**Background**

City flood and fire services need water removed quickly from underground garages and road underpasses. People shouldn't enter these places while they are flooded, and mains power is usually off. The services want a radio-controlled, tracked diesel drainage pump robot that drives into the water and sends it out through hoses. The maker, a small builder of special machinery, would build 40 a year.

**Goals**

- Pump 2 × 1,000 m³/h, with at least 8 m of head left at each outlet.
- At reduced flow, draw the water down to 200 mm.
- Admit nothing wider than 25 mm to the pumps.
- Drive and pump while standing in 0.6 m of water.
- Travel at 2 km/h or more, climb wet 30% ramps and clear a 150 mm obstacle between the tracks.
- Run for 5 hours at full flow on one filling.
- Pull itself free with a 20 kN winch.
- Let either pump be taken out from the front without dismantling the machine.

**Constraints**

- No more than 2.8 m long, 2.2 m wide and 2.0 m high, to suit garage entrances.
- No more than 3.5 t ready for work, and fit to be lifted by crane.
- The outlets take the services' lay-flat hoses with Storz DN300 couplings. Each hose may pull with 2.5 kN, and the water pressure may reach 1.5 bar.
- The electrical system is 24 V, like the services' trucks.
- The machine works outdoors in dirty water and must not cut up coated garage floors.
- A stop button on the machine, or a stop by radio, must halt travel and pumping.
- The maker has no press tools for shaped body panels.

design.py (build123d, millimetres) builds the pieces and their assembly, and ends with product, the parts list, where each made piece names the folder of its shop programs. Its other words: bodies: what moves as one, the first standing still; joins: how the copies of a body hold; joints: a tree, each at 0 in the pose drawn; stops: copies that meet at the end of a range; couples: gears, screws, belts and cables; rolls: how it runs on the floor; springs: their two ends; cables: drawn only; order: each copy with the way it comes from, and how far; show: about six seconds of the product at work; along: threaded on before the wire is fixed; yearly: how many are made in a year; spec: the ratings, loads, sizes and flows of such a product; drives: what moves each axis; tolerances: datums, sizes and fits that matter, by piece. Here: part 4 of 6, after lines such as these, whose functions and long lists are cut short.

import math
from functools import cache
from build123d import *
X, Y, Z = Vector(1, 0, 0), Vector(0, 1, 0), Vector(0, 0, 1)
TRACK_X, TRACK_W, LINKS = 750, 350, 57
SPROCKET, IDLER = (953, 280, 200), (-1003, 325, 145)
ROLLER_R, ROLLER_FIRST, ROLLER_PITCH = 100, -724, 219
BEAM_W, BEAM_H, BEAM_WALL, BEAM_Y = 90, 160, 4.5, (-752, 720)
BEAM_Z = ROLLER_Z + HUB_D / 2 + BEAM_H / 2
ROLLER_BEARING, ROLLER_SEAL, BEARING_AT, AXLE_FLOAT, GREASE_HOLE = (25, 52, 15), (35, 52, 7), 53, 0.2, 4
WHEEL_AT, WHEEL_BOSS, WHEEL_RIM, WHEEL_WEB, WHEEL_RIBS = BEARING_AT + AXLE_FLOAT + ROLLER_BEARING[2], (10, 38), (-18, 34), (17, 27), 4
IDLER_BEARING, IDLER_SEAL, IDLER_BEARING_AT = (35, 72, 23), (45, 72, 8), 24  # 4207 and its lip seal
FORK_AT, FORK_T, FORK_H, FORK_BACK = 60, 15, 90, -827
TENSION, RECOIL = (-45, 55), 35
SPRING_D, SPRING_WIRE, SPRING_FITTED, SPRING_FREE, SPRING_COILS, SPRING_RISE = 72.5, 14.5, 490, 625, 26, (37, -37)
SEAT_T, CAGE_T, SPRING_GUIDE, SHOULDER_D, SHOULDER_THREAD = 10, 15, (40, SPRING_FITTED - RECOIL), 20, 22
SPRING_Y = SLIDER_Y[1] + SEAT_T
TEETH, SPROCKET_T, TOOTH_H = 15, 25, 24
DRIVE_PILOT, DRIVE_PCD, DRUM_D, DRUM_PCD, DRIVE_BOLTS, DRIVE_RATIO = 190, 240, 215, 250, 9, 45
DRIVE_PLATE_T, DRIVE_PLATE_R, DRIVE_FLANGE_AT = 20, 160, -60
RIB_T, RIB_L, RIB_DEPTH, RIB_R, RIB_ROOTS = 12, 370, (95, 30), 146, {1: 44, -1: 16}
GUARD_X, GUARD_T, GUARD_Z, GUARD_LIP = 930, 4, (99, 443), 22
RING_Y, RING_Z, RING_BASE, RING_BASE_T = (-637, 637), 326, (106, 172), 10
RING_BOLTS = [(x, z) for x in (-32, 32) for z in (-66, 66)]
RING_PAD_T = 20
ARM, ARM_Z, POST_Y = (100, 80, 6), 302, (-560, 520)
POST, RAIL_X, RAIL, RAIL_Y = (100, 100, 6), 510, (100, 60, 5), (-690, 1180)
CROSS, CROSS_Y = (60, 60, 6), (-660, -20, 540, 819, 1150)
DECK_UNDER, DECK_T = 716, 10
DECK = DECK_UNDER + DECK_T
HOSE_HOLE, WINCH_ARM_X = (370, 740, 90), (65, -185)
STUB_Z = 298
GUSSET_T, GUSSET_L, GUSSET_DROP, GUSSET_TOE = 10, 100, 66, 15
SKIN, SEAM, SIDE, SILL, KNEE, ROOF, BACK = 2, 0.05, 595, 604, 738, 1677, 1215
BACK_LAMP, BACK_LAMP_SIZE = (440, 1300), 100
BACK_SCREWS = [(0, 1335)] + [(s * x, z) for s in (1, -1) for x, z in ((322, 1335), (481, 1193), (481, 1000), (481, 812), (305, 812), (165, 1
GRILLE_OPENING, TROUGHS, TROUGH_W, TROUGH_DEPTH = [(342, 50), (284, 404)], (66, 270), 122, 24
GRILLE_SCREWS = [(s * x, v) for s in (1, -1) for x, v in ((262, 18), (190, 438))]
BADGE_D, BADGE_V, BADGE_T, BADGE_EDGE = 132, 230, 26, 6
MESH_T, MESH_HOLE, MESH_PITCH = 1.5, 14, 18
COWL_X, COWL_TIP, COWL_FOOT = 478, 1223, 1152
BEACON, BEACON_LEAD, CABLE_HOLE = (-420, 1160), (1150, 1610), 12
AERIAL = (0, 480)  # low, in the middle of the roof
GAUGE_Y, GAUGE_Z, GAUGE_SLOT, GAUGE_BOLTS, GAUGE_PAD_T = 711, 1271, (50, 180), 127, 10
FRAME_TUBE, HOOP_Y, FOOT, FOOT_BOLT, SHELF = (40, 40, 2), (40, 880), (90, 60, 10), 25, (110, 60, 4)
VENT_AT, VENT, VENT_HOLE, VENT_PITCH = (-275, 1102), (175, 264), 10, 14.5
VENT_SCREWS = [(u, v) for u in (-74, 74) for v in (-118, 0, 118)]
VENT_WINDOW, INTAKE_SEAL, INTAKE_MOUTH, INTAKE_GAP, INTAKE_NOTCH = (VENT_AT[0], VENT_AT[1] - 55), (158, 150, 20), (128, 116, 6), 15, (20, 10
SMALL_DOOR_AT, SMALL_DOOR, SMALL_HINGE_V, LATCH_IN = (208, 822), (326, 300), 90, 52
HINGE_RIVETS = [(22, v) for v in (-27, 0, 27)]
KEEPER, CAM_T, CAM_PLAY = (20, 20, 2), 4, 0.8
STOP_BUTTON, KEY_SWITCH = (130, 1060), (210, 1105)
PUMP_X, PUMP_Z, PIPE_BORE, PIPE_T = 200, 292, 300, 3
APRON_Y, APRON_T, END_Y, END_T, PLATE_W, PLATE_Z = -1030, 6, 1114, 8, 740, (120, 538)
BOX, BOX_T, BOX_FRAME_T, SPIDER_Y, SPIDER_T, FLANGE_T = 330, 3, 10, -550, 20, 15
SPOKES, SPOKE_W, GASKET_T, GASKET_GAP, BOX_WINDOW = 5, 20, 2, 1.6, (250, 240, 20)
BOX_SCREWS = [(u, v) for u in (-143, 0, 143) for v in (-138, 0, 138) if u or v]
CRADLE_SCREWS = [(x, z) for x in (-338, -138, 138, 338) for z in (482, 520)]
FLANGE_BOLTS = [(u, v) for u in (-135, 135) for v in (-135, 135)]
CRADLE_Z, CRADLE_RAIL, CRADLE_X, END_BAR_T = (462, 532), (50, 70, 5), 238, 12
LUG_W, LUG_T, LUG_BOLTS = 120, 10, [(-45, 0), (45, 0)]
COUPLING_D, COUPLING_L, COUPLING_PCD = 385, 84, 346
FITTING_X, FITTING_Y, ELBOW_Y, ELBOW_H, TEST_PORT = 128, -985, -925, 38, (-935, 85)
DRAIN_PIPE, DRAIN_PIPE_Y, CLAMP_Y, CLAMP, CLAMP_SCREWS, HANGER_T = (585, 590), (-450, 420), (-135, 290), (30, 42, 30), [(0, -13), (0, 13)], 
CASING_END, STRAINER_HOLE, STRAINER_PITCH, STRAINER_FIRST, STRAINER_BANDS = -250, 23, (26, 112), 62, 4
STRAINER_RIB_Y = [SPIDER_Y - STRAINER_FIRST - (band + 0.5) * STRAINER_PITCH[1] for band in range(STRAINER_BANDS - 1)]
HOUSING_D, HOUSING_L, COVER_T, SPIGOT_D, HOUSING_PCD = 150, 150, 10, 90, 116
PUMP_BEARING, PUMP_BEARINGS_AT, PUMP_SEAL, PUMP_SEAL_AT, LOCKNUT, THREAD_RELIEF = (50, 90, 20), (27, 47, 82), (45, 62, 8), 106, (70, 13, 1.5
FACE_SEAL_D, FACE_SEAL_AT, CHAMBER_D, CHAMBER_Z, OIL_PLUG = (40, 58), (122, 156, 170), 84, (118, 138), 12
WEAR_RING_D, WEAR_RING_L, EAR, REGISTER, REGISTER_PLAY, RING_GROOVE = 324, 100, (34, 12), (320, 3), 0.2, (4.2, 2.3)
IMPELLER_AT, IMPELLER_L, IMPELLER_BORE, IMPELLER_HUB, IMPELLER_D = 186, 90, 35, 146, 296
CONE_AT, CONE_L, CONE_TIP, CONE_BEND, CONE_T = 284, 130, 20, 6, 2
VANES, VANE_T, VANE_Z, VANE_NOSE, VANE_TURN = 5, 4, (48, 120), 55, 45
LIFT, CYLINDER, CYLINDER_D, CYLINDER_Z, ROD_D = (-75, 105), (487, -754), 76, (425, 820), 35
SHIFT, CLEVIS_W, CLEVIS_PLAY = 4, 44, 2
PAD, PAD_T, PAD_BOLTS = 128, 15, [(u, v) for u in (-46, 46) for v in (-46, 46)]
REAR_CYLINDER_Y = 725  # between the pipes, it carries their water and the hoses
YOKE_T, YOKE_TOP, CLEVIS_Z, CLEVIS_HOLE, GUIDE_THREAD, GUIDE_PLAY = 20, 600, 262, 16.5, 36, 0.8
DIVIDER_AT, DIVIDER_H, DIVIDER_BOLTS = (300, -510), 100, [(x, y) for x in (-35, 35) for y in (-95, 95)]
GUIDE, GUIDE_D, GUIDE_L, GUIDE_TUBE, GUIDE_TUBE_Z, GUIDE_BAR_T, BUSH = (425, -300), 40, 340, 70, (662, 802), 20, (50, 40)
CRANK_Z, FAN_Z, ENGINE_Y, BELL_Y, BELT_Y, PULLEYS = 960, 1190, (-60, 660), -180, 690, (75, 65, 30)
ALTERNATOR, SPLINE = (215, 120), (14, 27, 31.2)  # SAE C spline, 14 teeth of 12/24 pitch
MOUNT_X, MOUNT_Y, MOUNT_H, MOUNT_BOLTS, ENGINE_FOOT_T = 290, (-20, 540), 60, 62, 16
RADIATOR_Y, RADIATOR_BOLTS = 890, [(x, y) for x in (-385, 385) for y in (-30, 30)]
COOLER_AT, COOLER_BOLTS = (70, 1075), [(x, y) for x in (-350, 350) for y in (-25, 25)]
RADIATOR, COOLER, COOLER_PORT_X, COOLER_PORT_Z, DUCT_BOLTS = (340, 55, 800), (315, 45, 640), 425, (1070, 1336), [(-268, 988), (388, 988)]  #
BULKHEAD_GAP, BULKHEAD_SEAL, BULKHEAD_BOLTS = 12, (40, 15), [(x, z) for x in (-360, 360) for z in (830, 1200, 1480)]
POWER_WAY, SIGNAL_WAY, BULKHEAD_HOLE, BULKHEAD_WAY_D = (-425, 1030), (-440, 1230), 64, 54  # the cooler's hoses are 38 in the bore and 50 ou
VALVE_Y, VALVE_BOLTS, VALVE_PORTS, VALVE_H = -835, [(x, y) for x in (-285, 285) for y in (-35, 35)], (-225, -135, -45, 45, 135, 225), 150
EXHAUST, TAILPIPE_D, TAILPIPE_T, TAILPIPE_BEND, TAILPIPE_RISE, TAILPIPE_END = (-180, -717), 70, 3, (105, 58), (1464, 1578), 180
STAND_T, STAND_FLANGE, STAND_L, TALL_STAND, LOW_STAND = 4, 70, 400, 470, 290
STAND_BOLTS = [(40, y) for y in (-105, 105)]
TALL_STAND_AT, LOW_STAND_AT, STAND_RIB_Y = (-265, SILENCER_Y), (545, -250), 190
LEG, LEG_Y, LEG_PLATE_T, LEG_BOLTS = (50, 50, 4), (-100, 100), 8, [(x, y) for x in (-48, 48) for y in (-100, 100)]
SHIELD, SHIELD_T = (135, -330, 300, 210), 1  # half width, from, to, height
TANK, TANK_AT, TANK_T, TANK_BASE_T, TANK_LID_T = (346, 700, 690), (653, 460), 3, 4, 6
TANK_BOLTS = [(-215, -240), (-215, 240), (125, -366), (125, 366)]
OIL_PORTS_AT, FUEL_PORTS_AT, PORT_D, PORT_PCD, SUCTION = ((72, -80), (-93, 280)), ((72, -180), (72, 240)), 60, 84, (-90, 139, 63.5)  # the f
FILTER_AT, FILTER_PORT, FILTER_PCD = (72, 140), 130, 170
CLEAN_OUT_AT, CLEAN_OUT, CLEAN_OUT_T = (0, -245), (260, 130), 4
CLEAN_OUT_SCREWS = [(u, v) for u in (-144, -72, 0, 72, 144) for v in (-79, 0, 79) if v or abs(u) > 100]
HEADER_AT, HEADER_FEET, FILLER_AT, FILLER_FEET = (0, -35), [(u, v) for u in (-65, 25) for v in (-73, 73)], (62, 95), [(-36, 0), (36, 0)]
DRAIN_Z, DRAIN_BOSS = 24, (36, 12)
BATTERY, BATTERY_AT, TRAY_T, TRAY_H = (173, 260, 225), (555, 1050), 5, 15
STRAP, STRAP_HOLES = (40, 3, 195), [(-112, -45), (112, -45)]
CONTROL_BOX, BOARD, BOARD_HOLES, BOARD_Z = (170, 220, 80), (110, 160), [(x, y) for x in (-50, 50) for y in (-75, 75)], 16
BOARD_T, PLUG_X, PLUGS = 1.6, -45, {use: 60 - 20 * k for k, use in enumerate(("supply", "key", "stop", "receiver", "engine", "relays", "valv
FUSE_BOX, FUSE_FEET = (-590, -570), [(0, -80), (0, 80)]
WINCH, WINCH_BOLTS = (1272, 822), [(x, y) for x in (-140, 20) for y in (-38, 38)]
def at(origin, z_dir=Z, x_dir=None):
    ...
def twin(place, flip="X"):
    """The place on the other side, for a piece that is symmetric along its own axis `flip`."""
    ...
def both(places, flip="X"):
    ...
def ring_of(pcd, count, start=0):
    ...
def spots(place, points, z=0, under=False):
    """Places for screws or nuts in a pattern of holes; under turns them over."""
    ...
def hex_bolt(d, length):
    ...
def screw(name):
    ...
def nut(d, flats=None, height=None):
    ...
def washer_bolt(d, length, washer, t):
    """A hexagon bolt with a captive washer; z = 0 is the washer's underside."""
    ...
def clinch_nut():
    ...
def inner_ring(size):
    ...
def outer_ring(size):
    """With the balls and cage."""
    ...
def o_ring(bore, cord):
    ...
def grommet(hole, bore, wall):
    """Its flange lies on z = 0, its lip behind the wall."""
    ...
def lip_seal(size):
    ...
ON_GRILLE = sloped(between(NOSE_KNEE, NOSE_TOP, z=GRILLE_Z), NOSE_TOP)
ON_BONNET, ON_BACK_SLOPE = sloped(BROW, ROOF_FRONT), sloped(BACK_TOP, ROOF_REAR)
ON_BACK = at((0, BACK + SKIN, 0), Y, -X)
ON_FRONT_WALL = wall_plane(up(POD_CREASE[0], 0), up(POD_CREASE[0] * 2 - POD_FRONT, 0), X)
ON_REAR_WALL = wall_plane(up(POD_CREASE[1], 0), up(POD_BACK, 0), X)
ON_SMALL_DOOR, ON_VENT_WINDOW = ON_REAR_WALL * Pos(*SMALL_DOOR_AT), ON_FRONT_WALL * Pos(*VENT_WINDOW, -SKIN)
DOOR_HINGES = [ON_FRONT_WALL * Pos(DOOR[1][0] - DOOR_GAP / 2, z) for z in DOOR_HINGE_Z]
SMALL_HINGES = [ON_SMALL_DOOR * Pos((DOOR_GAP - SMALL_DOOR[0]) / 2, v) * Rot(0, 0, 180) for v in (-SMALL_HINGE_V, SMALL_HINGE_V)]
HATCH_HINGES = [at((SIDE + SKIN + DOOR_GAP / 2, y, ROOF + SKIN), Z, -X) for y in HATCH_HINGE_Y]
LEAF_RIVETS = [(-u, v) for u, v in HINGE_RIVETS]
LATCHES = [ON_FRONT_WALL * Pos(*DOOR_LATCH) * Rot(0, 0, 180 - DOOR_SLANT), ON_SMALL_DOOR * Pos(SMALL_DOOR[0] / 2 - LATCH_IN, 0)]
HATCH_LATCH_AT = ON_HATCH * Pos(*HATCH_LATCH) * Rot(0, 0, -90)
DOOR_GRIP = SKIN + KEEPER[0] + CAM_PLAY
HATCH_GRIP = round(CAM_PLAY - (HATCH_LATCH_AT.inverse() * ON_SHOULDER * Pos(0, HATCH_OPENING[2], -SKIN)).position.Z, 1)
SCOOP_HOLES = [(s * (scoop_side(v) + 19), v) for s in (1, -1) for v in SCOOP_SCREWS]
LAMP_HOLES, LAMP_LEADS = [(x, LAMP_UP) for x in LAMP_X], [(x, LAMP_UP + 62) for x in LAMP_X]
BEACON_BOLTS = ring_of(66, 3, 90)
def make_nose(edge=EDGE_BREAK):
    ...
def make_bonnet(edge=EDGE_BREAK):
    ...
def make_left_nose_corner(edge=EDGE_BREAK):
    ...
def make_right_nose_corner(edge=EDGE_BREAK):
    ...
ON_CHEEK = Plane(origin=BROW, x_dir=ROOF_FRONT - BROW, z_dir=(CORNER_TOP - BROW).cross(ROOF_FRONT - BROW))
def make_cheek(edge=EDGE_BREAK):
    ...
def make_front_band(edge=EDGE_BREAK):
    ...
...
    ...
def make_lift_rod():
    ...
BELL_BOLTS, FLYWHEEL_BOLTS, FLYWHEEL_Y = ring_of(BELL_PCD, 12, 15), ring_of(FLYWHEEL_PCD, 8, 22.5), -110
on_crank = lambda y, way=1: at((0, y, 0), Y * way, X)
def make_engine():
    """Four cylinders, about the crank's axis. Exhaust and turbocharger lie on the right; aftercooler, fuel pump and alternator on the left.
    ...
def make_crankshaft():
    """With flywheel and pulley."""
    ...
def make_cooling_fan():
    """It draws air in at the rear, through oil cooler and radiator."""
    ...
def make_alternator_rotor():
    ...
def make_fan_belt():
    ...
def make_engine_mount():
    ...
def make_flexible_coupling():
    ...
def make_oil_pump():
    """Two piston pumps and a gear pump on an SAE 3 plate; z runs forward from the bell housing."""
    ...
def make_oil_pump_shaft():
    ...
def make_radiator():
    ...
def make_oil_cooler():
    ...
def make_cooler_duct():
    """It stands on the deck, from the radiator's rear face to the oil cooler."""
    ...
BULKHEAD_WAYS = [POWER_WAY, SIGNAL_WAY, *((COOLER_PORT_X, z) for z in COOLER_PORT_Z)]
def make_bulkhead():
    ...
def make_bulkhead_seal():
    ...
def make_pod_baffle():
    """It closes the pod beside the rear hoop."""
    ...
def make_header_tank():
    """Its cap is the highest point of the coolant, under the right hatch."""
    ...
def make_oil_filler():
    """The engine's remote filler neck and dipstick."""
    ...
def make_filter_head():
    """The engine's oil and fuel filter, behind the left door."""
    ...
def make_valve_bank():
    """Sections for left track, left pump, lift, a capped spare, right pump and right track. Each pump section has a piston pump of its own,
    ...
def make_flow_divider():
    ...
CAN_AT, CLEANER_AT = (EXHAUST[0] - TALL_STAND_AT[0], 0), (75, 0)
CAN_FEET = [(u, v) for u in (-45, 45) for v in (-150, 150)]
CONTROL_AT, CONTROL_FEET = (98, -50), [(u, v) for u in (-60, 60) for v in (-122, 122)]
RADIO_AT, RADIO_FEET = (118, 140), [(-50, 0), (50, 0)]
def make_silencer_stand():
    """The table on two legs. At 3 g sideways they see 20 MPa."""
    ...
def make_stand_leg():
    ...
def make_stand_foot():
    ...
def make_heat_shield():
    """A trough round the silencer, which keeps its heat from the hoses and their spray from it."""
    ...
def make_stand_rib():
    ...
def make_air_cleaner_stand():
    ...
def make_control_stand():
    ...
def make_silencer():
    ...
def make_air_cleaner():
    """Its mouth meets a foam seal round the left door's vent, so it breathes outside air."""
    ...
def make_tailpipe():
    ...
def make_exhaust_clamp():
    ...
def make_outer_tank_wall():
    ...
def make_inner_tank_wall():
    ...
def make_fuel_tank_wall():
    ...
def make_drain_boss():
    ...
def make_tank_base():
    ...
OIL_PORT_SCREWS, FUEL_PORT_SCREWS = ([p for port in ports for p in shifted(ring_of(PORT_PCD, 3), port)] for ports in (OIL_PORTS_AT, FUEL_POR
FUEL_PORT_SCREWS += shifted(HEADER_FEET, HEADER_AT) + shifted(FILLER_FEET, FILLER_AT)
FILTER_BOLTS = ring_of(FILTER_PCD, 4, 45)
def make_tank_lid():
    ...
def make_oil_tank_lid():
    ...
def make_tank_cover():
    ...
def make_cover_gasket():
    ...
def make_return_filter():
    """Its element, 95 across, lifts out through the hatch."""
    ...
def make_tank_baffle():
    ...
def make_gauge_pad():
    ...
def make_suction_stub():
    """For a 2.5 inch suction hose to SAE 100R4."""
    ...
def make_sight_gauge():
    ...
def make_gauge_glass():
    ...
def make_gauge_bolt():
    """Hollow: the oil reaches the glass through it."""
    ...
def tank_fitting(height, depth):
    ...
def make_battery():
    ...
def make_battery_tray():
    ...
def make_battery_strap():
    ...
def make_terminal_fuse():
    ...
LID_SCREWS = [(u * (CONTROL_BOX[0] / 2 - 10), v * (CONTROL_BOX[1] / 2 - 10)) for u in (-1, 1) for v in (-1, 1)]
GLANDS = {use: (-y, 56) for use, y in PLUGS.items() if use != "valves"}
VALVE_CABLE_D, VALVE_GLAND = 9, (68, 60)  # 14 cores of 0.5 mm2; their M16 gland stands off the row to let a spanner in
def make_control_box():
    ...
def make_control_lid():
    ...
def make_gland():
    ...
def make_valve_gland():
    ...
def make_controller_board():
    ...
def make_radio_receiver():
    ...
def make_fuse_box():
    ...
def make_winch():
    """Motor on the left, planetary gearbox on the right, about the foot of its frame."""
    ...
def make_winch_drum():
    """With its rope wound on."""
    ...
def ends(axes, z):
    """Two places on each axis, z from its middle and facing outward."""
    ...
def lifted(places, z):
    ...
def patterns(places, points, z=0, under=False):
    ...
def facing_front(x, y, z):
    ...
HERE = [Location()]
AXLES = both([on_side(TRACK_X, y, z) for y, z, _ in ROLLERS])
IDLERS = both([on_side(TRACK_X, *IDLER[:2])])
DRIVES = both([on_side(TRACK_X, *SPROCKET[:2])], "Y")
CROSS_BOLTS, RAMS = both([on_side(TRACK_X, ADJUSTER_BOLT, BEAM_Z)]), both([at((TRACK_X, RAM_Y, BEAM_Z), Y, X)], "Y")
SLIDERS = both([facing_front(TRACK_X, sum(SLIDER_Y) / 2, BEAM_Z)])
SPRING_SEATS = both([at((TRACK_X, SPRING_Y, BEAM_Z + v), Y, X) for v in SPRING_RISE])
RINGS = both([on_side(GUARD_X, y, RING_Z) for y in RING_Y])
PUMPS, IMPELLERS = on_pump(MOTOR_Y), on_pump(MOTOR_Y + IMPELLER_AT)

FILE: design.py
UNIONS = [Pos(x + s * FITTING_X, FITTING_Y, z + BOX / 2 - 3) for x, z in PUMP_MIDDLES for s in (1, -1)]
GUIDES = both([Pos(*GUIDE, 0)])
ELBOWS = both([Pos(PUMP_X + FITTING_X, ELBOW_Y, UNIONS[0].position.Z)])
BLANKS = both([Pos(PUMP_X - FITTING_X, ELBOW_Y, UNIONS[0].position.Z), *(on_side(PUMP_X + s * (BOX / 2 - 3), TEST_PORT[0], PUMP_Z + TEST_PORT[1], s) for s in (1, -1))])
LUGS = both([at((CRADLE_X, y + way * END_BAR_T, sum(CRADLE_Z) / 2), Y * way, X) for y, way in ((APRON_Y, 1), (END_Y, -1))])
CLAMPS = both([on_side(DRAIN_PIPE[0] - CLAMP[2] / 2, y, DRAIN_PIPE[1]) for y in CLAMP_Y])
CLEVISES = [facing_front(x, y, CLEVIS_Z) for x, y in plan(CYLINDERS, [(0, 0)])]
ON_ENGINE = Pos(0, 0, CRANK_Z)
ON_FLYWHEEL, ON_BELL = ON_ENGINE * on_crank(FLYWHEEL_Y, -1), ON_ENGINE * on_crank(BELL_Y, -1)
CANS = [TALL_STAND_ON * Pos(*CAN_AT, TALL_STAND), LOW_STANDS[0] * Pos(*CLEANER_AT, LOW_STAND)]
ON_CONTROLS, ON_RADIO = LOW_STANDS[1] * Pos(*CONTROL_AT, LOW_STAND), LOW_STANDS[1] * Pos(*RADIO_AT, LOW_STAND)
TANK_TOP = TANK_BASE_T + TANK[2] + TANK_LID_T
GAUGES = [TANKS[0] * on_side(TANK[0] / 2, GAUGE_Y - TANK_AT[1], GAUGE_Z - DECK)]
ON_CLEAN_OUT, ON_RETURN = spots(TANKS[0], [CLEAN_OUT_AT, FILTER_AT], TANK_TOP)
ON_HEADER, ON_FILLER = spots(TANKS[1], [HEADER_AT, FILLER_AT], TANK_TOP)
TANK_WALLS = [tank * Rot(0, 0, turn) for tank in TANKS for turn in (0, 180)]
DRAINS = [wall * at((0, TANK[1] / 2, DRAIN_Z), Y, X) for wall in TANK_WALLS]
ON_BEACON = Pos(*BEACON, ROOF + SKIN)
LAMPS, REAR_LAMPS = spots(ON_BONNET, LAMP_HOLES), spots(ON_BACK, [(-BACK_LAMP[0], BACK_LAMP[1]), BACK_LAMP])
SHELVES = [lamp * at((0, -72, -32), Y, X) for lamp in REAR_LAMPS]
HINGES = both(DOOR_HINGES + SMALL_HINGES + HATCH_HINGES, "Y")
DOOR_LATCHES, HATCH_LATCHES = both(LATCHES, "Y"), both([HATCH_LATCH_AT], "Y")
CAMS = lifted(DOOR_LATCHES, -DOOR_GRIP - CAM_T / 2) + lifted(HATCH_LATCHES, -HATCH_GRIP - CAM_T / 2)
SWITCHES = [twin(ON_REAR_WALL * Pos(*p)) for p in (STOP_BUTTON, KEY_SWITCH)]

PLACES = {
    # Frame
    "Deck": [Pos(0, 0, DECK - DECK_T / 2)],
    "Deck rail": both([facing_front(RAIL_X, sum(RAIL_Y) / 2, DECK_UNDER - RAIL[1] / 2)]),
    "Cross member": [on_side(0, y, DECK_UNDER - CROSS[1] / 2) for y in CROSS_Y],
    "Winch arm": [facing_front(x, sum(WINCH_ARM_Y) / 2, DECK_UNDER - CROSS[1] / 2) for x in WINCH_ARM_X],
    "Cylinder pad": lifted(CYLINDERS, -DECK_T - PAD_T / 2),
    "Guide tube": lifted(GUIDES, GUIDE_TUBE_Z[0]),
    "Post": both([Pos(RAIL_X, y, sum(POST_Z) / 2) for y in POST_Y]),
    "Outrigger": both([on_side(sum(OUTRIGGER_X) / 2, y, ARM_Z) for y in POST_Y]),
    "Track beam": both([facing_front(TRACK_X, sum(BEAM_Y) / 2, BEAM_Z)]),
    "Roller hub": AXLES,
    "Stub": both([on_side(sum(STUB_X) / 2, y, STUB_Z) for y in RING_Y]),
    "Gusset": gusset_places(ROLLER_FIRST + ROLLER_PITCH / 2, STUB_Z, POST_Y[1] - (ARM[0] - GUSSET_T) / 2 + 2 * ARM[2]),
    "Lap gusset": gusset_places(RING_Y[1] + (ARM[0] + GUSSET_T) / 2, ARM_Z, POST_Y[0] - (ARM[0] + GUSSET_T) / 2),
    "Ring pad": lifted(RINGS, -RING_PAD_T / 2),
    "Drive spacer": both(lifted(DRIVES[:1], (DRIVE_FLANGE_AT - BEAM_W / 2) / 2), "Z"),
    "Drive plate": both(lifted(DRIVES[:1], DRIVE_FLANGE_AT - DRIVE_PLATE_T / 2), "Z"),
    "Drive rib": both([rib_place(s) for s in RIB_ROOTS], "Z"),
    # Rollers, idlers, tensioners
    "Roller axle": AXLES,
    "Roller bearing inner": ends(AXLES, BEARING_AT + AXLE_FLOAT),
    "Roller bearing outer": ends(AXLES, BEARING_AT),
    "Roller seal": ends(AXLES, BEARING_AT + ROLLER_BEARING[2]),
    "Roller collar": ends(AXLES, WHEEL_AT),
    "Roller wheel": ends(AXLES, WHEEL_AT),
    "Wheel bolt": ends(AXLES, WHEEL_AT + WHEEL_BOSS[1])[1::2],
    "Grease bolt": lifted(AXLES, WHEEL_AT + WHEEL_BOSS[1]),
    "Fork arm": both([on_side(TRACK_X + s * (FORK_AT + FORK_T / 2), *IDLER[:2]) for s in (1, -1)], "Z"),
    "Fork back": both([facing_front(TRACK_X, FORK_BACK + FORK_T / 2, BEAM_Z)]),

    "Fork slider": SLIDERS,
    "Wear pad": [slider * pad for slider in SLIDERS for pad in WEAR_PADS],
    "Spring seat": both([facing_front(TRACK_X, SPRING_Y - SEAT_T / 2, BEAM_Z)]),
    "Spring guide": SPRING_SEATS,
    "Recoil spring": SPRING_SEATS,
    "Cage plate": lifted(RAMS, -CAGE_T / 2),
    "Track adjuster": RAMS,
    "Adjuster ram": RAMS,
    "Beam bolt": lifted(CROSS_BOLTS, BEAM_W / 2),
    "Stop bolt": lifted(SPRING_SEATS, SPRING_FITTED + CAGE_T),
    "Beam nut": patterns(CROSS_BOLTS, [(0, 0)], -BEAM_W / 2, True),
    "Idler": IDLERS,
    "Idler shaft": IDLERS,
    "Idler sleeve": lifted(IDLERS, -IDLER_BEARING_AT),
    "Idler bearing inner": ends(IDLERS, IDLER_BEARING_AT),
    "Idler bearing outer": ends(IDLERS, IDLER_BEARING_AT),
    "Idler seal": ends(IDLERS, IDLER_BEARING_AT + IDLER_BEARING[2]),
    "Idler collar": ends(IDLERS, IDLER_BEARING_AT + IDLER_BEARING[2]),
    "Idler bolt": ends(IDLERS, FORK_AT + FORK_T),
    # Final drives, belts, side plates
    "Travel motor": DRIVES,
    "Drive rotor": DRIVES,
    "Drive hub": DRIVES,
    "Drive bolt": patterns(DRIVES, ring_of(DRIVE_PCD, DRIVE_BOLTS), DRIVE_FLANGE_AT - DRIVE_PLATE_T, True),
    "Sprocket": DRIVES,
    "Sprocket bolt": patterns(DRIVES, ring_of(DRUM_PCD, DRIVE_BOLTS), SPROCKET_T / 2),
    "Rubber track": [on_side(TRACK_X), on_side(-TRACK_X)],
    "Left side plate": [on_side(GUARD_X)],
    "Right side plate": [twin(on_side(GUARD_X))],
    "Ring base": lifted(RINGS, GUARD_T + RING_BASE_T / 2),
    "Ring clip": lifted(RINGS, GUARD_T + RING_BASE_T),
    "Lifting ring": lifted(RINGS, GUARD_T + RING_BASE_T),
    "Ring bolt": patterns(RINGS, RING_BOLTS, GUARD_T + RING_BASE_T),
    # Pump unit
    "Intake frame": on_pump(BOX_Y[0] - BOX_FRAME_T / 2),
    "Apron gasket": on_pump(APRON_Y + GASKET_GAP / 2),
    "Intake cover": on_pump(BOX_Y[0]),
    "Intake strainer": [place * Rot(0, 0, 180) for place in on_pump(BOX_Y[0])],
    "Strainer rib": [place * Pos(0, 0, y) for place in on_pump(0) for y in STRAINER_RIB_Y],
    "Spider": on_pump(SPIDER_Y + SPIDER_T / 2),
    "Bulkhead union": UNIONS,
    "Union nut": patterns(UNIONS, [(0, 0)], -BOX_T, True),
    "Drain elbow": ELBOWS,
    "Elbow nut": patterns(ELBOWS, [(0, 0)], -BOX_T, True),
    "Blanking plug": BLANKS,
    "Plug nut": patterns(BLANKS, [(0, 0)], -BOX_T, True),
    "Clamp hanger": lifted(CLAMPS, -HANGER_T / 2),
    "Pipe clamp": CLAMPS,
    "Clamp screw": patterns(CLAMPS, CLAMP_SCREWS, CLAMP[2]),
    "Bearing housing": PUMPS,
    "Pump shaft": PUMPS,
    "Thrust bearing inner": [pump * Pos(0, 0, z) for pump in PUMPS for z in PUMP_BEARINGS_AT[:2]],
    "Thrust bearing outer": [pump * Pos(0, 0, z) for pump in PUMPS for z in PUMP_BEARINGS_AT[:2]],
    "Radial bearing inner": lifted(PUMPS, PUMP_BEARINGS_AT[2]),
    "Radial bearing outer": lifted(PUMPS, PUMP_BEARINGS_AT[2]),
    "Bearing spacer": lifted(PUMPS, PUMP_BEARINGS_AT[1] + PUMP_BEARING[2]),
    "Thrust ring": lifted(PUMPS, 9.2),
    "Locknut": lifted(PUMPS, PUMP_BEARINGS_AT[0] - LOCKNUT[1]),
    "Pump lip seal": patterns(PUMPS, [(0, 0)], PUMP_SEAL_AT + PUMP_SEAL[2], True),  # its lip faces the oil
    "Seal seat": lifted(PUMPS, FACE_SEAL_AT[1]),
    "Seal head": lifted(PUMPS, FACE_SEAL_AT[0]),
    "Seal cover": PUMPS,
    "Cover O-ring": lifted(PUMPS, sum(COVER_GROOVE) / 2),
    "Oil plug": [pump * port * Pos(0, 0, -0.5) for pump in PUMPS for port in OIL_PORTS],
    "Pump motor": PUMPS,
    "Pump motor shaft": PUMPS,
    "Motor O-ring": lifted(PUMPS, 5),
    "Motor screw": patterns(PUMPS, MOTOR_BOLTS, -16, True),
    "Housing screw": patterns(PUMPS, HOUSING_BOLTS, HOUSING_L + COVER_T + SPIDER_T),
    "Impeller key": PUMPS,
    "Impeller": IMPELLERS,
    "Impeller bolt": lifted(IMPELLERS, IMPELLER_L),
    "Wear ring": on_pump(WEAR_RING_Y),
    "Casing O-ring": ends(on_pump(WEAR_RING_Y), WEAR_RING_L / 2 - RING_GROOVE[1] + CASING_RING[1] / 2),
    "Casing flange": on_pump(CASING_Y + FLANGE_T / 2),
    "Pump casing": on_pump(CASING_Y + FLANGE_T),
    "Tail cone": on_pump(MOTOR_Y + CONE_AT + CONE_L, -1),
    "Guide vane": [place * Rot(0, 0, 360 * k / VANES) * Rot(90, 0, 0) for place in on_pump(MOTOR_Y + CONE_AT) for k in range(VANES)],
    "Outlet pipe": on_pump(CASING_END),
    "End plate": [facing_front(0, END_Y + END_T / 2, 0)],
    "Flange bolt": patterns(on_pump(CASING_Y + FLANGE_T), FLANGE_BOLTS),
    "Storz coupling": on_pump(END_Y + END_T),
    "Flange O-ring": on_pump(END_Y + END_T + 4 - FLANGE_RING[1] / 2),
    "Storz gasket": on_pump(END_Y + END_T + COUPLING_L - 22),
    "Coupling bolt": patterns(on_pump(END_Y), COUPLING_BOLTS, under=True),
    "Cradle rail": both([facing_front(CRADLE_X, (APRON_Y + END_Y) / 2, sum(CRADLE_Z) / 2)]),
    "End bar": [facing_front(0, y, 0) for y in (APRON_Y + END_BAR_T / 2, END_Y - END_BAR_T / 2)],
    "Rail lug": lifted(LUGS, LUG_T / 2),
    "Lug bolt": patterns(LUGS, LUG_BOLTS, LUG_T),
    "Lift yoke": [facing_front(0, CYLINDER[1], 0)],
    "Pipe saddle": [facing_front(0, REAR_CYLINDER_Y, 0)],
    "Guide bar": [Pos(0, GUIDE[1], CRADLE_Z[1] + GUIDE_BAR_T / 2)],
    "Apron": [facing_front(0, APRON_Y - APRON_T / 2, 0)],
    "Apron screw": spots(facing_front(0, APRON_Y - APRON_T, 0), CRADLE_SCREWS),
    "Intake screw": spots(facing_front(0, APRON_Y - APRON_T, 0), round_pumps(BOX_SCREWS)),
    "End plate screw": spots(at((0, END_Y + END_T, 0), Y, -X), CRADLE_SCREWS),
    # Lift
    "Guide rod": lifted(GUIDES, CRADLE_Z[1] + GUIDE_BAR_T),
    "Guide bolt": patterns(GUIDES, [(0, 0)], CRADLE_Z[1], True),
    "Guide bush": ends(lifted(GUIDES, sum(GUIDE_TUBE_Z) / 2), (GUIDE_TUBE_Z[1] - GUIDE_TUBE_Z[0]) / 2 - BUSH[1]),
    "Lift cylinder": CYLINDERS[:2],
    "Rear lift cylinder": CYLINDERS[2:],
    "Lift rod": CYLINDERS,
    "Cylinder bolt": patterns(CYLINDERS, PAD_BOLTS, 16),
    "Clevis bolt": lifted(CLEVISES, CLEVIS_W / 2),
    "Clevis nut": patterns(CLEVISES, [(0, 0)], -CLEVIS_W / 2, True),
    # Power unit
    "Engine mount": MOUNTS,
    "Mount bolt": patterns(MOUNTS, MOUNT_HOLES, 4),
    "Engine": [ON_ENGINE],
    "Crankshaft": [ON_ENGINE],
    "Cooling fan": [Pos(0, 0, FAN_Z) * on_crank(0)],
    "Fan belt": [facing_front(0, BELT_Y, CRANK_Z)],
    "Alternator rotor": [Pos(ALTERNATOR[0], 0, CRANK_Z + ALTERNATOR[1]) * on_crank(0)],
    "Engine bolt": lifted(MOUNTS, MOUNT_H + ENGINE_FOOT_T),
    "Flexible coupling": [ON_FLYWHEEL],
    "Flywheel bolt": spots(ON_FLYWHEEL, FLYWHEEL_BOLTS, 10),
    "Oil pump": [ON_BELL],
    "Oil pump shaft": [ON_BELL],
    "Bell bolt": spots(ON_BELL, BELL_BOLTS, 14),
    "Radiator": [ON_RADIATOR],
    "Oil cooler": [ON_COOLER],
    "Cooler bolt": spots(ON_RADIATOR, RADIATOR_BOLTS, 6) + spots(ON_COOLER, COOLER_BOLTS, 6),
    "Cooler duct": [Pos(0, 0, DECK)],
    "Bulkhead": lifted([ON_BULKHEAD], SKIN / 2),
    "Bulkhead seal": lifted([ON_BULKHEAD], -BULKHEAD_SEAL[1] / 2),
    "Bulkhead grommet": spots(ON_BULKHEAD, BULKHEAD_WAYS, SKIN),
    "Bulkhead bolt": spots(ON_BULKHEAD, BULKHEAD_BOLTS, SKIN) + spots(Pos(0, 0, DECK), DUCT_BOLTS, SKIN),
    "Header tank": [ON_HEADER],
    "Oil filler": [ON_FILLER],
    "Filter head": [ON_FILTERS],
    "Valve bank": [ON_VALVES],
    "Flow divider": [ON_DIVIDER],
    "Valve bolt": spots(ON_VALVES, VALVE_BOLTS, 8) + spots(ON_DIVIDER, DIVIDER_BOLTS, 8),
    "Hose grommet": both([Pos(*HOSE_HOLE[:2], DECK)]),
    "Silencer stand": lifted([TALL_STAND_ON], TALL_STAND - SHIELD_T - LEG_PLATE_T / 2),
    "Stand leg": spots(TALL_STAND_ON, [(0, y) for y in LEG_Y], (TALL_STAND - SHIELD_T) / 2),
    "Stand foot": lifted([TALL_STAND_ON], LEG_PLATE_T / 2),
    "Heat shield": CANS[:1],
    "Stand rib": [place * facing_front(0, s * STAND_RIB_Y, 0) for place in LOW_STANDS for s in (1, -1)],
    "Air cleaner stand": LOW_STANDS[:1],
    "Control stand": LOW_STANDS[1:],
    "Stand bolt": patterns(LOW_STANDS, STAND_BOLTS, STAND_T) + spots(TALL_STAND_ON, LEG_BOLTS, LEG_PLATE_T),
    "Silencer": CANS[:1],
    "Air cleaner": CANS[1:],
    "Canister bolt": spots(CANS[1], CAN_FEET, -STAND_T, True),
    "Silencer bolt": spots(CANS[0], CAN_FEET, -SHIELD_T - LEG_PLATE_T, True),
    "Exhaust clamp": [Pos(*EXHAUST, TAILPIPE_RISE[0] - 25)],
    "Tailpipe": [Pos(*EXHAUST, TAILPIPE_RISE[0])],
    "Tank base": lifted(TANKS, TANK_BASE_T / 2),
    "Outer tank wall": TANK_WALLS[:1],
    "Inner tank wall": TANK_WALLS[1:2],
    "Fuel tank wall": TANK_WALLS[2:],
    "Drain boss": lifted(DRAINS, DRAIN_BOSS[1] / 2),
    "Drain plug": lifted(DRAINS, DRAIN_BOSS[1]),
    "Tank baffle": [tank * facing_front(0, 0, TANK_BASE_T) for tank in TANKS],
    "Oil tank lid": lifted(TANKS[:1], TANK_TOP - TANK_LID_T / 2),
    "Tank lid": lifted(TANKS[1:], TANK_TOP - TANK_LID_T / 2),
    "Cover gasket": lifted([ON_CLEAN_OUT], GASKET_GAP / 2),
    "Tank cover": lifted([ON_CLEAN_OUT], GASKET_GAP + CLEAN_OUT_T / 2),
    "Gauge pad": lifted(GAUGES, GAUGE_PAD_T / 2),
    "Suction stub": [TANKS[0] * at((-TANK[0] / 2, *SUCTION[:2]), -X)],
    "Tank bolt": patterns(TANKS, TANK_BOLTS, TANK_BASE_T),
    "Sight gauge": lifted(GAUGES, GAUGE_PAD_T),
    "Gauge glass": lifted(GAUGES, GAUGE_PAD_T),
    "Gauge bolt": patterns(GAUGES, [(0, s * GAUGE_BOLTS / 2) for s in (1, -1)], GAUGE_PAD_T + 12),
    "Filler cap": spots(TANKS[0], OIL_PORTS_AT[:1], TANK_TOP) + spots(TANKS[1], FUEL_PORTS_AT[:1], TANK_TOP),
    "Return filter": [ON_RETURN],
    "Filter bolt": spots(ON_RETURN, FILTER_BOLTS, 12),
    "Drain header": spots(TANKS[0], OIL_PORTS_AT[1:], TANK_TOP),
    "Fuel sender": spots(TANKS[1], FUEL_PORTS_AT[1:], TANK_TOP),
    "Port bolt": spots(TANKS[0], OIL_PORT_SCREWS, TANK_TOP + 5) + spots(TANKS[1], FUEL_PORT_SCREWS, TANK_TOP + 5) + spots(ON_CLEAN_OUT, CLEAN_OUT_SCREWS, GASKET_GAP + CLEAN_OUT_T),
    # Electrics and winch
    "Battery tray": BATTERIES,
    "Battery": BATTERIES,
    "Battery strap": BATTERIES,
    "Terminal fuse": spots(BATTERIES[0], [(45, -100)], BATTERY[2] - 20),
    "Strap bolt": patterns(BATTERIES, STRAP_HOLES, STRAP[1]),
    "Control box": [ON_CONTROLS],
    "Cable gland": spots(ON_CONTROLS * at((-CONTROL_BOX[0] / 2, 0, 0), -X, -Y), GLANDS.values()),
    "Valve cable gland": spots(ON_CONTROLS * at((-CONTROL_BOX[0] / 2, 0, 0), -X, -Y), [VALVE_GLAND]),
    "Controller board": lifted([ON_CONTROLS], BOARD_Z),
    "Board screw": spots(ON_CONTROLS, BOARD_HOLES, BOARD_Z + BOARD_T),
    "Control lid": lifted([ON_CONTROLS], CONTROL_BOX[2] + 2),
    "Lid screw": spots(ON_CONTROLS, LID_SCREWS, CONTROL_BOX[2] + 4),
    "Radio receiver": [ON_RADIO],
    "Fuse box": [Pos(*FUSE_BOX, DECK)],
    "Stand nut": spots(ON_CONTROLS, CONTROL_FEET, -STAND_T, True) + spots(ON_RADIO, RADIO_FEET, -STAND_T, True),
    "Box bolt": spots(ON_CONTROLS, CONTROL_FEET, 4) + spots(ON_RADIO, RADIO_FEET, 4) + patterns([Pos(*FUSE_BOX, DECK), ON_FILTERS], FUSE_FEET, 4),
    "Winch": [ON_WINCH],
    "Winch drum": [on_side(0, *WINCH)],
    "Winch bolt": spots(ON_WINCH, WINCH_BOLTS, -DECK_T, True),
    # Hood
    "Hoop bar": [on_side(0, y, ROOF - FRAME_TUBE[1] / 2) for y in HOOP_Y],
    "Hoop post": both([Pos(SIDE - FRAME_TUBE[0] / 2, y, (ROOF - FRAME_TUBE[1] + DECK + FOOT[2]) / 2) for y in HOOP_Y]),
    "Hood foot": HOOD_FEET,
    "Pod baffle": both([facing_front(0, POD_BAFFLE_Y, 0)], "Z"),
    "Hood bolt": patterns(HOOD_FEET, [(FOOT_BOLT, 0)], -FOOT[2] / 2 - DECK_T, True),
    "Nose": HERE, "Bonnet": HERE, "Roof": HERE, "Cowl": HERE,
    "Left nose corner": HERE, "Left rim": HERE, "Left flank": HERE, "Left shoulder": HERE, "Left hatch": HERE,
    "Right nose corner": HERE, "Right rim": HERE, "Right flank": HERE, "Right shoulder": HERE, "Right hatch": HERE,
    "Cheek": both([ON_CHEEK.offset(SKIN / 2).location], "Z"),
    "Front band": both([on_side(SIDE + SKIN / 2)], "Z"),
    "Rear band": both([on_side(SIDE + SKIN / 2)], "Z"),
    "Left cowl side": [on_side(COWL_X + SKIN / 2)],
    "Right cowl side": [on_side(-COWL_X - SKIN / 2)],
    "Cable grommet": [*spots(ON_BONNET, LAMP_LEADS), on_side(-COWL_X - SKIN, *BEACON_LEAD, -1)],
    "Lamp shelf": SHELVES,
    "Keeper": [latch * at((LATCH_IN, 0, -SKIN - KEEPER[0] / 2), Y, X) for latch in DOOR_LATCHES],
    "Clinch nut": [*spots(ON_GRILLE, GRILLE_SCREWS, -SKIN, True), *spots(ON_BONNET, SCOOP_HOLES, -SKIN, True), *spots(ON_BACK, BACK_SCREWS, -SKIN, True), *spots(ON_BEACON, BEACON_BOLTS, -SKIN, True)],
    "Grille mesh": [ON_GRILLE],
    "Grille cheek": both([cheek_place(v + TROUGH_W / 2) for v in TROUGHS], "Z"),
    "Grille frame": lifted([ON_GRILLE], MESH_T + SKIN / 2),
    "Badge": spots(ON_GRILLE, [(0, BADGE_V)], MESH_T),
    "Scoop": [ON_BONNET],
    "Rear grille": lifted([ON_BACK], SKIN / 2),
    "Top slat": slat_places("top"), "Middle slat": slat_places("middle"), "Side slat": slat_places("side"), "Low slat": slat_places("low"),
    "Cover screw": spots(ON_GRILLE, GRILLE_SCREWS, MESH_T + SKIN) + spots(ON_BONNET, SCOOP_HOLES, SKIN) + spots(ON_BACK, BACK_SCREWS, SKIN),
    "Lamp foot": LAMPS, "Head lamp": LAMPS, "Head lamp lens": LAMPS,
    "Rear lamp": REAR_LAMPS, "Rear lamp lens": REAR_LAMPS,
    "Lamp bolt": patterns(LAMPS + SHELVES, [(0, 0)], -SKIN, True),
    "Beacon": [ON_BEACON], "Beacon dome": [ON_BEACON],
    "Beacon screw": spots(ON_BEACON, BEACON_BOLTS, 42),
    "Aerial": [Pos(*AERIAL, ROOF + SKIN)],
    "Aerial nut": spots(Location(), [AERIAL], ROOF, True),
    "Stop button": SWITCHES[:1], "Key switch": SWITCHES[1:],
    "Switch nut": patterns(SWITCHES, [(0, 0)], -SKIN, True),
    # Doors and hatches
    "Left door": [ON_FRONT_WALL],
    "Right door": [twin(ON_FRONT_WALL)],
    "Vent plate": spots(ON_FRONT_WALL, [VENT_AT], SKIN / 2),
    "Intake seal": lifted([ON_VENT_WINDOW], -INTAKE_SEAL[2] / 2),
    "Vent screw": spots(ON_FRONT_WALL * Pos(*VENT_AT), VENT_SCREWS, SKIN),
    "Vent nut": spots(ON_FRONT_WALL * Pos(*VENT_AT), VENT_SCREWS, -SKIN, True),
    "Small door": both([ON_SMALL_DOOR], "Y"),
    "Hinge": HINGES, "Hinge leaf": HINGES,
    "Hinge rivet": patterns(HINGES, HINGE_RIVETS, SKIN),
    "Leaf rivet": patterns(HINGES, LEAF_RIVETS, SKIN),
    "Door latch": DOOR_LATCHES, "Door latch knob": DOOR_LATCHES,
    "Hatch latch": HATCH_LATCHES, "Hatch latch knob": HATCH_LATCHES,
    "Latch nut": patterns(DOOR_LATCHES + HATCH_LATCHES, [(0, 0)], -SKIN, True),
    "Latch cam": CAMS,
    "Cam screw": patterns(CAMS, [(0, 0)], -CAM_T / 2, True),
}


def copies(name, piece):
    return [place * piece for place in PLACES[name]]


if __name__ == "__main__":
    assembly = Compound(children=[
        *copies("Deck", make_deck()),  # Deck
        *copies("Deck rail", make_deck_rail()),  # Deck rail
        *copies("Cross member", make_cross_member()),  # Cross member
        *copies("Winch arm", make_winch_arm()),  # Winch arm
        *copies("Cylinder pad", make_cylinder_pad()),  # Cylinder pad
        *copies("Guide tube", make_guide_tube()),  # Guide tube
        *copies("Post", make_post()),  # Post
        *copies("Outrigger", make_outrigger()),  # Outrigger
        *copies("Track beam", make_track_beam()),  # Track beam
        *copies("Roller hub", make_roller_hub()),  # Roller hub
        *copies("Stub", make_stub()),  # Stub
        *copies("Gusset", make_gusset()),  # Gusset
        *copies("Lap gusset", make_lap_gusset()),  # Lap gusset
        *copies("Ring pad", make_ring_pad()),  # Ring pad
        *copies("Drive spacer", make_drive_spacer()),  # Drive spacer
        *copies("Drive plate", make_drive_plate()),  # Drive plate
        *copies("Drive rib", make_drive_rib()),  # Drive rib
        *copies("Roller axle", make_roller_axle()),  # Roller axle
        *copies("Roller bearing inner", inner_ring(ROLLER_BEARING)),  # Roller bearing inner
        *copies("Roller bearing outer", outer_ring(ROLLER_BEARING)),  # Roller bearing outer
        *copies("Roller seal", lip_seal(ROLLER_SEAL)),  # Roller seal
        *copies("Roller collar", make_roller_collar()),  # Roller collar
        *copies("Roller wheel", make_roller_wheel()),  # Roller wheel
        *copies("Wheel bolt", washer_bolt(12, 30, 44, 4)),  # Wheel bolt
        *copies("Grease bolt", make_grease_bolt()),  # Grease bolt
        *copies("Fork arm", make_fork_arm()),  # Fork arm
        *copies("Fork back", make_fork_back()),  # Fork back
        *copies("Fork slider", make_fork_slider()),  # Fork slider
        *copies("Wear pad", make_wear_pad()),  # Wear pad
        *copies("Spring seat", make_spring_seat()),  # Spring seat
        *copies("Spring guide", make_spring_guide()),  # Spring guide
        *copies("Recoil spring", make_recoil_spring()),  # Recoil spring
        *copies("Cage plate", make_cage_plate()),  # Cage plate
        *copies("Track adjuster", make_track_adjuster()),  # Track adjuster
        *copies("Adjuster ram", make_adjuster_ram()),  # Adjuster ram
        *copies("Beam bolt", shoulder_screw(BEAM_W)),  # Beam bolt
        *copies("Stop bolt", shoulder_screw(RECOIL + CAGE_T)),  # Stop bolt
        *copies("Beam nut", nut(16)),  # Beam nut
        *copies("Idler", make_idler()),  # Idler
        *copies("Idler shaft", make_idler_shaft()),  # Idler shaft
        *copies("Idler sleeve", make_idler_sleeve()),  # Idler sleeve
        *copies("Idler bearing inner", inner_ring(IDLER_BEARING)),  # Idler bearing inner
        *copies("Idler bearing outer", outer_ring(IDLER_BEARING)),  # Idler bearing outer
        *copies("Idler seal", lip_seal(IDLER_SEAL)),  # Idler seal
        *copies("Idler collar", make_idler_collar()),  # Idler collar
        *copies("Idler bolt", washer_bolt(12, 30, 44, 4)),  # Idler bolt
        *copies("Travel motor", make_travel_motor()),  # Travel motor
        *copies("Drive rotor", make_drive_rotor()),  # Drive rotor
        *copies("Drive hub", make_drive_hub()),  # Drive hub
        *copies("Drive bolt", screw("Drive bolt")),  # Drive bolt
        *copies("Sprocket", make_sprocket()),  # Sprocket
        *copies("Sprocket bolt", screw("Sprocket bolt")),  # Sprocket bolt
        *copies("Rubber track", make_rubber_track()),  # Rubber track
        *copies("Left side plate", make_left_side_plate()),  # Left side plate
        *copies("Right side plate", make_right_side_plate()),  # Right side plate
        *copies("Ring base", make_ring_base()),  # Ring base
        *copies("Ring clip", make_ring_clip()),  # Ring clip
        *copies("Lifting ring", make_lifting_ring()),  # Lifting ring
        *copies("Ring bolt", screw("Ring bolt")),  # Ring bolt
        *copies("Intake frame", make_intake_frame()),  # Intake frame
        *copies("Apron gasket", make_apron_gasket()),  # Apron gasket
        *copies("Intake cover", make_intake_cover()),  # Intake cover
        *copies("Intake strainer", make_intake_strainer()),  # Intake strainer
        *copies("Strainer rib", make_strainer_rib()),  # Strainer rib
        *copies("Spider", make_spider()),  # Spider
        *copies("Bulkhead union", make_bulkhead_union()),  # Bulkhead union
        *copies("Union nut", nut(30, 41, 12)),  # Union nut
        *copies("Drain elbow", make_drain_elbow()),  # Drain elbow
        *copies("Elbow nut", nut(16, 22, 7)),  # Elbow nut
        *copies("Blanking plug", make_blanking_plug()),  # Blanking plug
        *copies("Plug nut", nut(16, 22, 7)),  # Plug nut
        *copies("Clamp hanger", make_clamp_hanger()),  # Clamp hanger
        *copies("Pipe clamp", make_pipe_clamp()),  # Pipe clamp
        *copies("Clamp screw", screw("Clamp screw")),  # Clamp screw
        *copies("Bearing housing", make_bearing_housing()),  # Bearing housing

        *copies("Pump shaft", make_pump_shaft()),  # Pump shaft
        *copies("Thrust bearing inner", inner_ring(PUMP_BEARING)),  # Thrust bearing inner
        *copies("Thrust bearing outer", outer_ring(PUMP_BEARING)),  # Thrust bearing outer
        *copies("Radial bearing inner", inner_ring(PUMP_BEARING)),  # Radial bearing inner
        *copies("Radial bearing outer", outer_ring(PUMP_BEARING)),  # Radial bearing outer
        *copies("Bearing spacer", make_bearing_spacer()),  # Bearing spacer
        *copies("Thrust ring", make_thrust_ring()),  # Thrust ring
        *copies("Locknut", make_locknut()),  # Locknut
        *copies("Pump lip seal", lip_seal(PUMP_SEAL)),  # Pump lip seal
        *copies("Seal seat", make_seal_seat()),  # Seal seat
        *copies("Seal head", make_seal_head()),  # Seal head
        *copies("Seal cover", make_seal_cover()),  # Seal cover
        *copies("Cover O-ring", o_ring(*COVER_RING)),  # Cover O-ring
        *copies("Oil plug", make_oil_plug()),  # Oil plug
        *copies("Pump motor", make_pump_motor()),  # Pump motor
        *copies("Pump motor shaft", make_pump_motor_shaft()),  # Pump motor shaft
        *copies("Motor O-ring", o_ring(*MOTOR_RING)),  # Motor O-ring
        *copies("Motor screw", screw("Motor screw")),  # Motor screw
        *copies("Housing screw", screw("Housing screw")),  # Housing screw
        *copies("Impeller key", make_impeller_key()),  # Impeller key
        *copies("Impeller", make_impeller()),  # Impeller
        *copies("Impeller bolt", washer_bolt(12, 30, 44, 4)),  # Impeller bolt
        *copies("Wear ring", make_wear_ring()),  # Wear ring
        *copies("Casing O-ring", o_ring(*CASING_RING)),  # Casing O-ring
        *copies("Casing flange", make_casing_flange()),  # Casing flange
        *copies("Pump casing", make_pump_casing()),  # Pump casing
        *copies("Tail cone", make_tail_cone()),  # Tail cone
        *copies("Guide vane", make_guide_vane()),  # Guide vane
        *copies("Outlet pipe", make_outlet_pipe()),  # Outlet pipe
        *copies("End plate", make_end_plate()),  # End plate
        *copies("Flange bolt", screw("Flange bolt")),  # Flange bolt
        *copies("Storz coupling", make_storz_coupling()),  # Storz coupling
        *copies("Flange O-ring", o_ring(*FLANGE_RING)),  # Flange O-ring
        *copies("Storz gasket", make_storz_gasket()),  # Storz gasket
        *copies("Coupling bolt", screw("Coupling bolt")),  # Coupling bolt
        *copies("Cradle rail", make_cradle_rail()),  # Cradle rail
        *copies("End bar", make_end_bar()),  # End bar
        *copies("Rail lug", make_rail_lug()),  # Rail lug
        *copies("Lug bolt", screw("Lug bolt")),  # Lug bolt
        *copies("Lift yoke", make_lift_yoke()),  # Lift yoke
        *copies("Pipe saddle", make_pipe_saddle()),  # Pipe saddle
        *copies("Guide bar", make_guide_bar()),  # Guide bar
        *copies("Apron", make_apron()),  # Apron
        *copies("Apron screw", screw("Apron screw")),  # Apron screw
        *copies("Intake screw", screw("Intake screw")),  # Intake screw
        *copies("End plate screw", screw("End plate screw")),  # End plate screw
        *copies("Guide rod", make_guide_rod()),  # Guide rod
        *copies("Guide bolt", washer_bolt(16, 55, 40, 5)),  # Guide bolt
        *copies("Guide bush", make_guide_bush()),  # Guide bush
        *copies("Lift cylinder", make_lift_cylinder()),  # Lift cylinder
        *copies("Rear lift cylinder", make_lift_cylinder()),  # Rear lift cylinder
        *copies("Lift rod", make_lift_rod()),  # Lift rod
        *copies("Cylinder bolt", washer_bolt(12, 45, 36, 5)),  # Cylinder bolt
        *copies("Clevis bolt", screw("Clevis bolt")),  # Clevis bolt
        *copies("Clevis nut", nut(16)),  # Clevis nut
        *copies("Engine mount", make_engine_mount()),  # Engine mount
        *copies("Mount bolt", screw("Mount bolt")),  # Mount bolt
        *copies("Engine", make_engine()),  # Engine
        *copies("Crankshaft", make_crankshaft()),  # Crankshaft
        *copies("Cooling fan", make_cooling_fan()),  # Cooling fan
        *copies("Alternator rotor", make_alternator_rotor()),  # Alternator rotor
        *copies("Fan belt", make_fan_belt()),  # Fan belt
        *copies("Engine bolt", screw("Engine bolt")),  # Engine bolt
        *copies("Flexible coupling", make_flexible_coupling()),  # Flexible coupling
        *copies("Flywheel bolt", screw("Flywheel bolt")),  # Flywheel bolt
        *copies("Oil pump", make_oil_pump()),  # Oil pump
        *copies("Oil pump shaft", make_oil_pump_shaft()),  # Oil pump shaft
        *copies("Bell bolt", screw("Bell bolt")),  # Bell bolt
        *copies("Radiator", make_radiator()),  # Radiator
        *copies("Oil cooler", make_oil_cooler()),  # Oil cooler
        *copies("Cooler bolt", screw("Cooler bolt")),  # Cooler bolt
        *copies("Cooler duct", make_cooler_duct()),  # Cooler duct
        *copies("Bulkhead", make_bulkhead()),  # Bulkhead
        *copies("Bulkhead seal", make_bulkhead_seal()),  # Bulkhead seal
        *copies("Bulkhead grommet", grommet(BULKHEAD_HOLE, BULKHEAD_WAY_D, SKIN)),  # Bulkhead grommet
        *copies("Bulkhead bolt", screw("Bulkhead bolt")),  # Bulkhead bolt
        *copies("Header tank", make_header_tank()),  # Header tank
        *copies("Oil filler", make_oil_filler()),  # Oil filler
        *copies("Filter head", make_filter_head()),  # Filter head
        *copies("Valve bank", make_valve_bank()),  # Valve bank
        *copies("Flow divider", make_flow_divider()),  # Flow divider
        *copies("Valve bolt", screw("Valve bolt")),  # Valve bolt
        *copies("Hose grommet", grommet(HOSE_HOLE[2], 80, DECK_T)),  # Hose grommet
        *copies("Silencer stand", make_silencer_stand()),  # Silencer stand
        *copies("Stand leg", make_stand_leg()),  # Stand leg
        *copies("Stand foot", make_stand_foot()),  # Stand foot
        *copies("Heat shield", make_heat_shield()),  # Heat shield
        *copies("Stand rib", make_stand_rib()),  # Stand rib
        *copies("Air cleaner stand", make_air_cleaner_stand()),  # Air cleaner stand
        *copies("Control stand", make_control_stand()),  # Control stand
        *copies("Stand bolt", screw("Stand bolt")),  # Stand bolt
        *copies("Silencer", make_silencer()),  # Silencer
        *copies("Air cleaner", make_air_cleaner()),  # Air cleaner
        *copies("Canister bolt", screw("Canister bolt")),  # Canister bolt
        *copies("Silencer bolt", screw("Silencer bolt")),  # Silencer bolt
        *copies("Exhaust clamp", make_exhaust_clamp()),  # Exhaust clamp
        *copies("Tailpipe", make_tailpipe()),  # Tailpipe
        *copies("Tank base", make_tank_base()),  # Tank base
        *copies("Outer tank wall", make_outer_tank_wall()),  # Outer tank wall
        *copies("Inner tank wall", make_inner_tank_wall()),  # Inner tank wall
        *copies("Fuel tank wall", make_fuel_tank_wall()),  # Fuel tank wall
        *copies("Drain boss", make_drain_boss()),  # Drain boss
        *copies("Drain plug", hex_bolt(12, 12)),  # Drain plug
        *copies("Tank baffle", make_tank_baffle()),  # Tank baffle
        *copies("Tank lid", make_tank_lid()),  # Tank lid
        *copies("Oil tank lid", make_oil_tank_lid()),  # Oil tank lid
        *copies("Cover gasket", make_cover_gasket()),  # Cover gasket
        *copies("Tank cover", make_tank_cover()),  # Tank cover
        *copies("Gauge pad", make_gauge_pad()),  # Gauge pad
        *copies("Suction stub", make_suction_stub()),  # Suction stub
        *copies("Tank bolt", screw("Tank bolt")),  # Tank bolt
        *copies("Sight gauge", make_sight_gauge()),  # Sight gauge
        *copies("Gauge glass", make_gauge_glass()),  # Gauge glass
        *copies("Gauge bolt", make_gauge_bolt()),  # Gauge bolt
        *copies("Filler cap", tank_fitting(70, 90)),  # Filler cap
        *copies("Return filter", make_return_filter()),  # Return filter
        *copies("Filter bolt", screw("Filter bolt")),  # Filter bolt
        *copies("Drain header", tank_fitting(50, 400)),  # Drain header
        *copies("Fuel sender", tank_fitting(44, 670)),  # Fuel sender
        *copies("Port bolt", screw("Port bolt")),  # Port bolt
        *copies("Battery tray", make_battery_tray()),  # Battery tray
        *copies("Battery", make_battery()),  # Battery
        *copies("Battery strap", make_battery_strap()),  # Battery strap
        *copies("Terminal fuse", make_terminal_fuse()),  # Terminal fuse
        *copies("Strap bolt", screw("Strap bolt")),  # Strap bolt
        *copies("Control box", make_control_box()),  # Control box
        *copies("Cable gland", make_gland()),  # Cable gland
        *copies("Valve cable gland", make_valve_gland()),  # Valve cable gland
        *copies("Controller board", make_controller_board()),  # Controller board
        *copies("Board screw", screw("Board screw")),  # Board screw
        *copies("Control lid", make_control_lid()),  # Control lid
        *copies("Lid screw", screw("Lid screw")),  # Lid screw
        *copies("Radio receiver", make_radio_receiver()),  # Radio receiver
        *copies("Fuse box", make_fuse_box()),  # Fuse box
        *copies("Stand nut", clinch_nut()),  # Stand nut
        *copies("Box bolt", screw("Box bolt")),  # Box bolt
        *copies("Winch", make_winch()),  # Winch
        *copies("Winch drum", make_winch_drum()),  # Winch drum
        *copies("Winch bolt", screw("Winch bolt")),  # Winch bolt
        *copies("Hoop bar", make_hoop_bar()),  # Hoop bar
        *copies("Hoop post", make_hoop_post()),  # Hoop post
        *copies("Hood foot", make_hood_foot()),  # Hood foot
        *copies("Pod baffle", make_pod_baffle()),  # Pod baffle
        *copies("Hood bolt", screw("Hood bolt")),  # Hood bolt
        *copies("Nose", make_nose()),  # Nose
        *copies("Bonnet", make_bonnet()),  # Bonnet
        *copies("Roof", make_roof()),  # Roof
        *copies("Cowl", make_cowl()),  # Cowl
        *copies("Left nose corner", make_left_nose_corner()),  # Left nose corner
        *copies("Left rim", make_left_rim()),  # Left rim
        *copies("Left flank", make_left_flank()),  # Left flank
        *copies("Left shoulder", make_left_shoulder()),  # Left shoulder
        *copies("Left hatch", make_left_hatch()),  # Left hatch
        *copies("Right nose corner", make_right_nose_corner()),  # Right nose corner
        *copies("Right rim", make_right_rim()),  # Right rim
        *copies("Right flank", make_right_flank()),  # Right flank
        *copies("Right shoulder", make_right_shoulder()),  # Right shoulder
        *copies("Right hatch", make_right_hatch()),  # Right hatch
        *copies("Cheek", make_cheek()),  # Cheek
        *copies("Front band", make_front_band()),  # Front band
        *copies("Rear band", make_rear_band()),  # Rear band
        *copies("Left cowl side", make_left_cowl_side()),  # Left cowl side
        *copies("Right cowl side", make_right_cowl_side()),  # Right cowl side
        *copies("Cable grommet", grommet(CABLE_HOLE, 6, SKIN)),  # Cable grommet
        *copies("Lamp shelf", make_lamp_shelf()),  # Lamp shelf
        *copies("Keeper", make_keeper()),  # Keeper
        *copies("Clinch nut", clinch_nut()),  # Clinch nut
        *copies("Grille mesh", make_grille_mesh()),  # Grille mesh
        *copies("Grille frame", make_grille_frame()),  # Grille frame
        *copies("Grille cheek", make_grille_cheek()),  # Grille cheek
        *copies("Badge", make_badge()),  # Badge
        *copies("Scoop", make_scoop()),  # Scoop
        *copies("Rear grille", make_rear_grille()),  # Rear grille
        *copies("Top slat", make_top_slat()),  # Top slat
        *copies("Middle slat", make_middle_slat()),  # Middle slat
        *copies("Side slat", make_side_slat()),  # Side slat
        *copies("Low slat", make_low_slat()),  # Low slat
        *copies("Cover screw", screw("Cover screw")),  # Cover screw
        *copies("Lamp foot", make_lamp_foot()),  # Lamp foot
        *copies("Head lamp", make_head_lamp()),  # Head lamp
        *copies("Head lamp lens", make_head_lamp_lens()),  # Head lamp lens
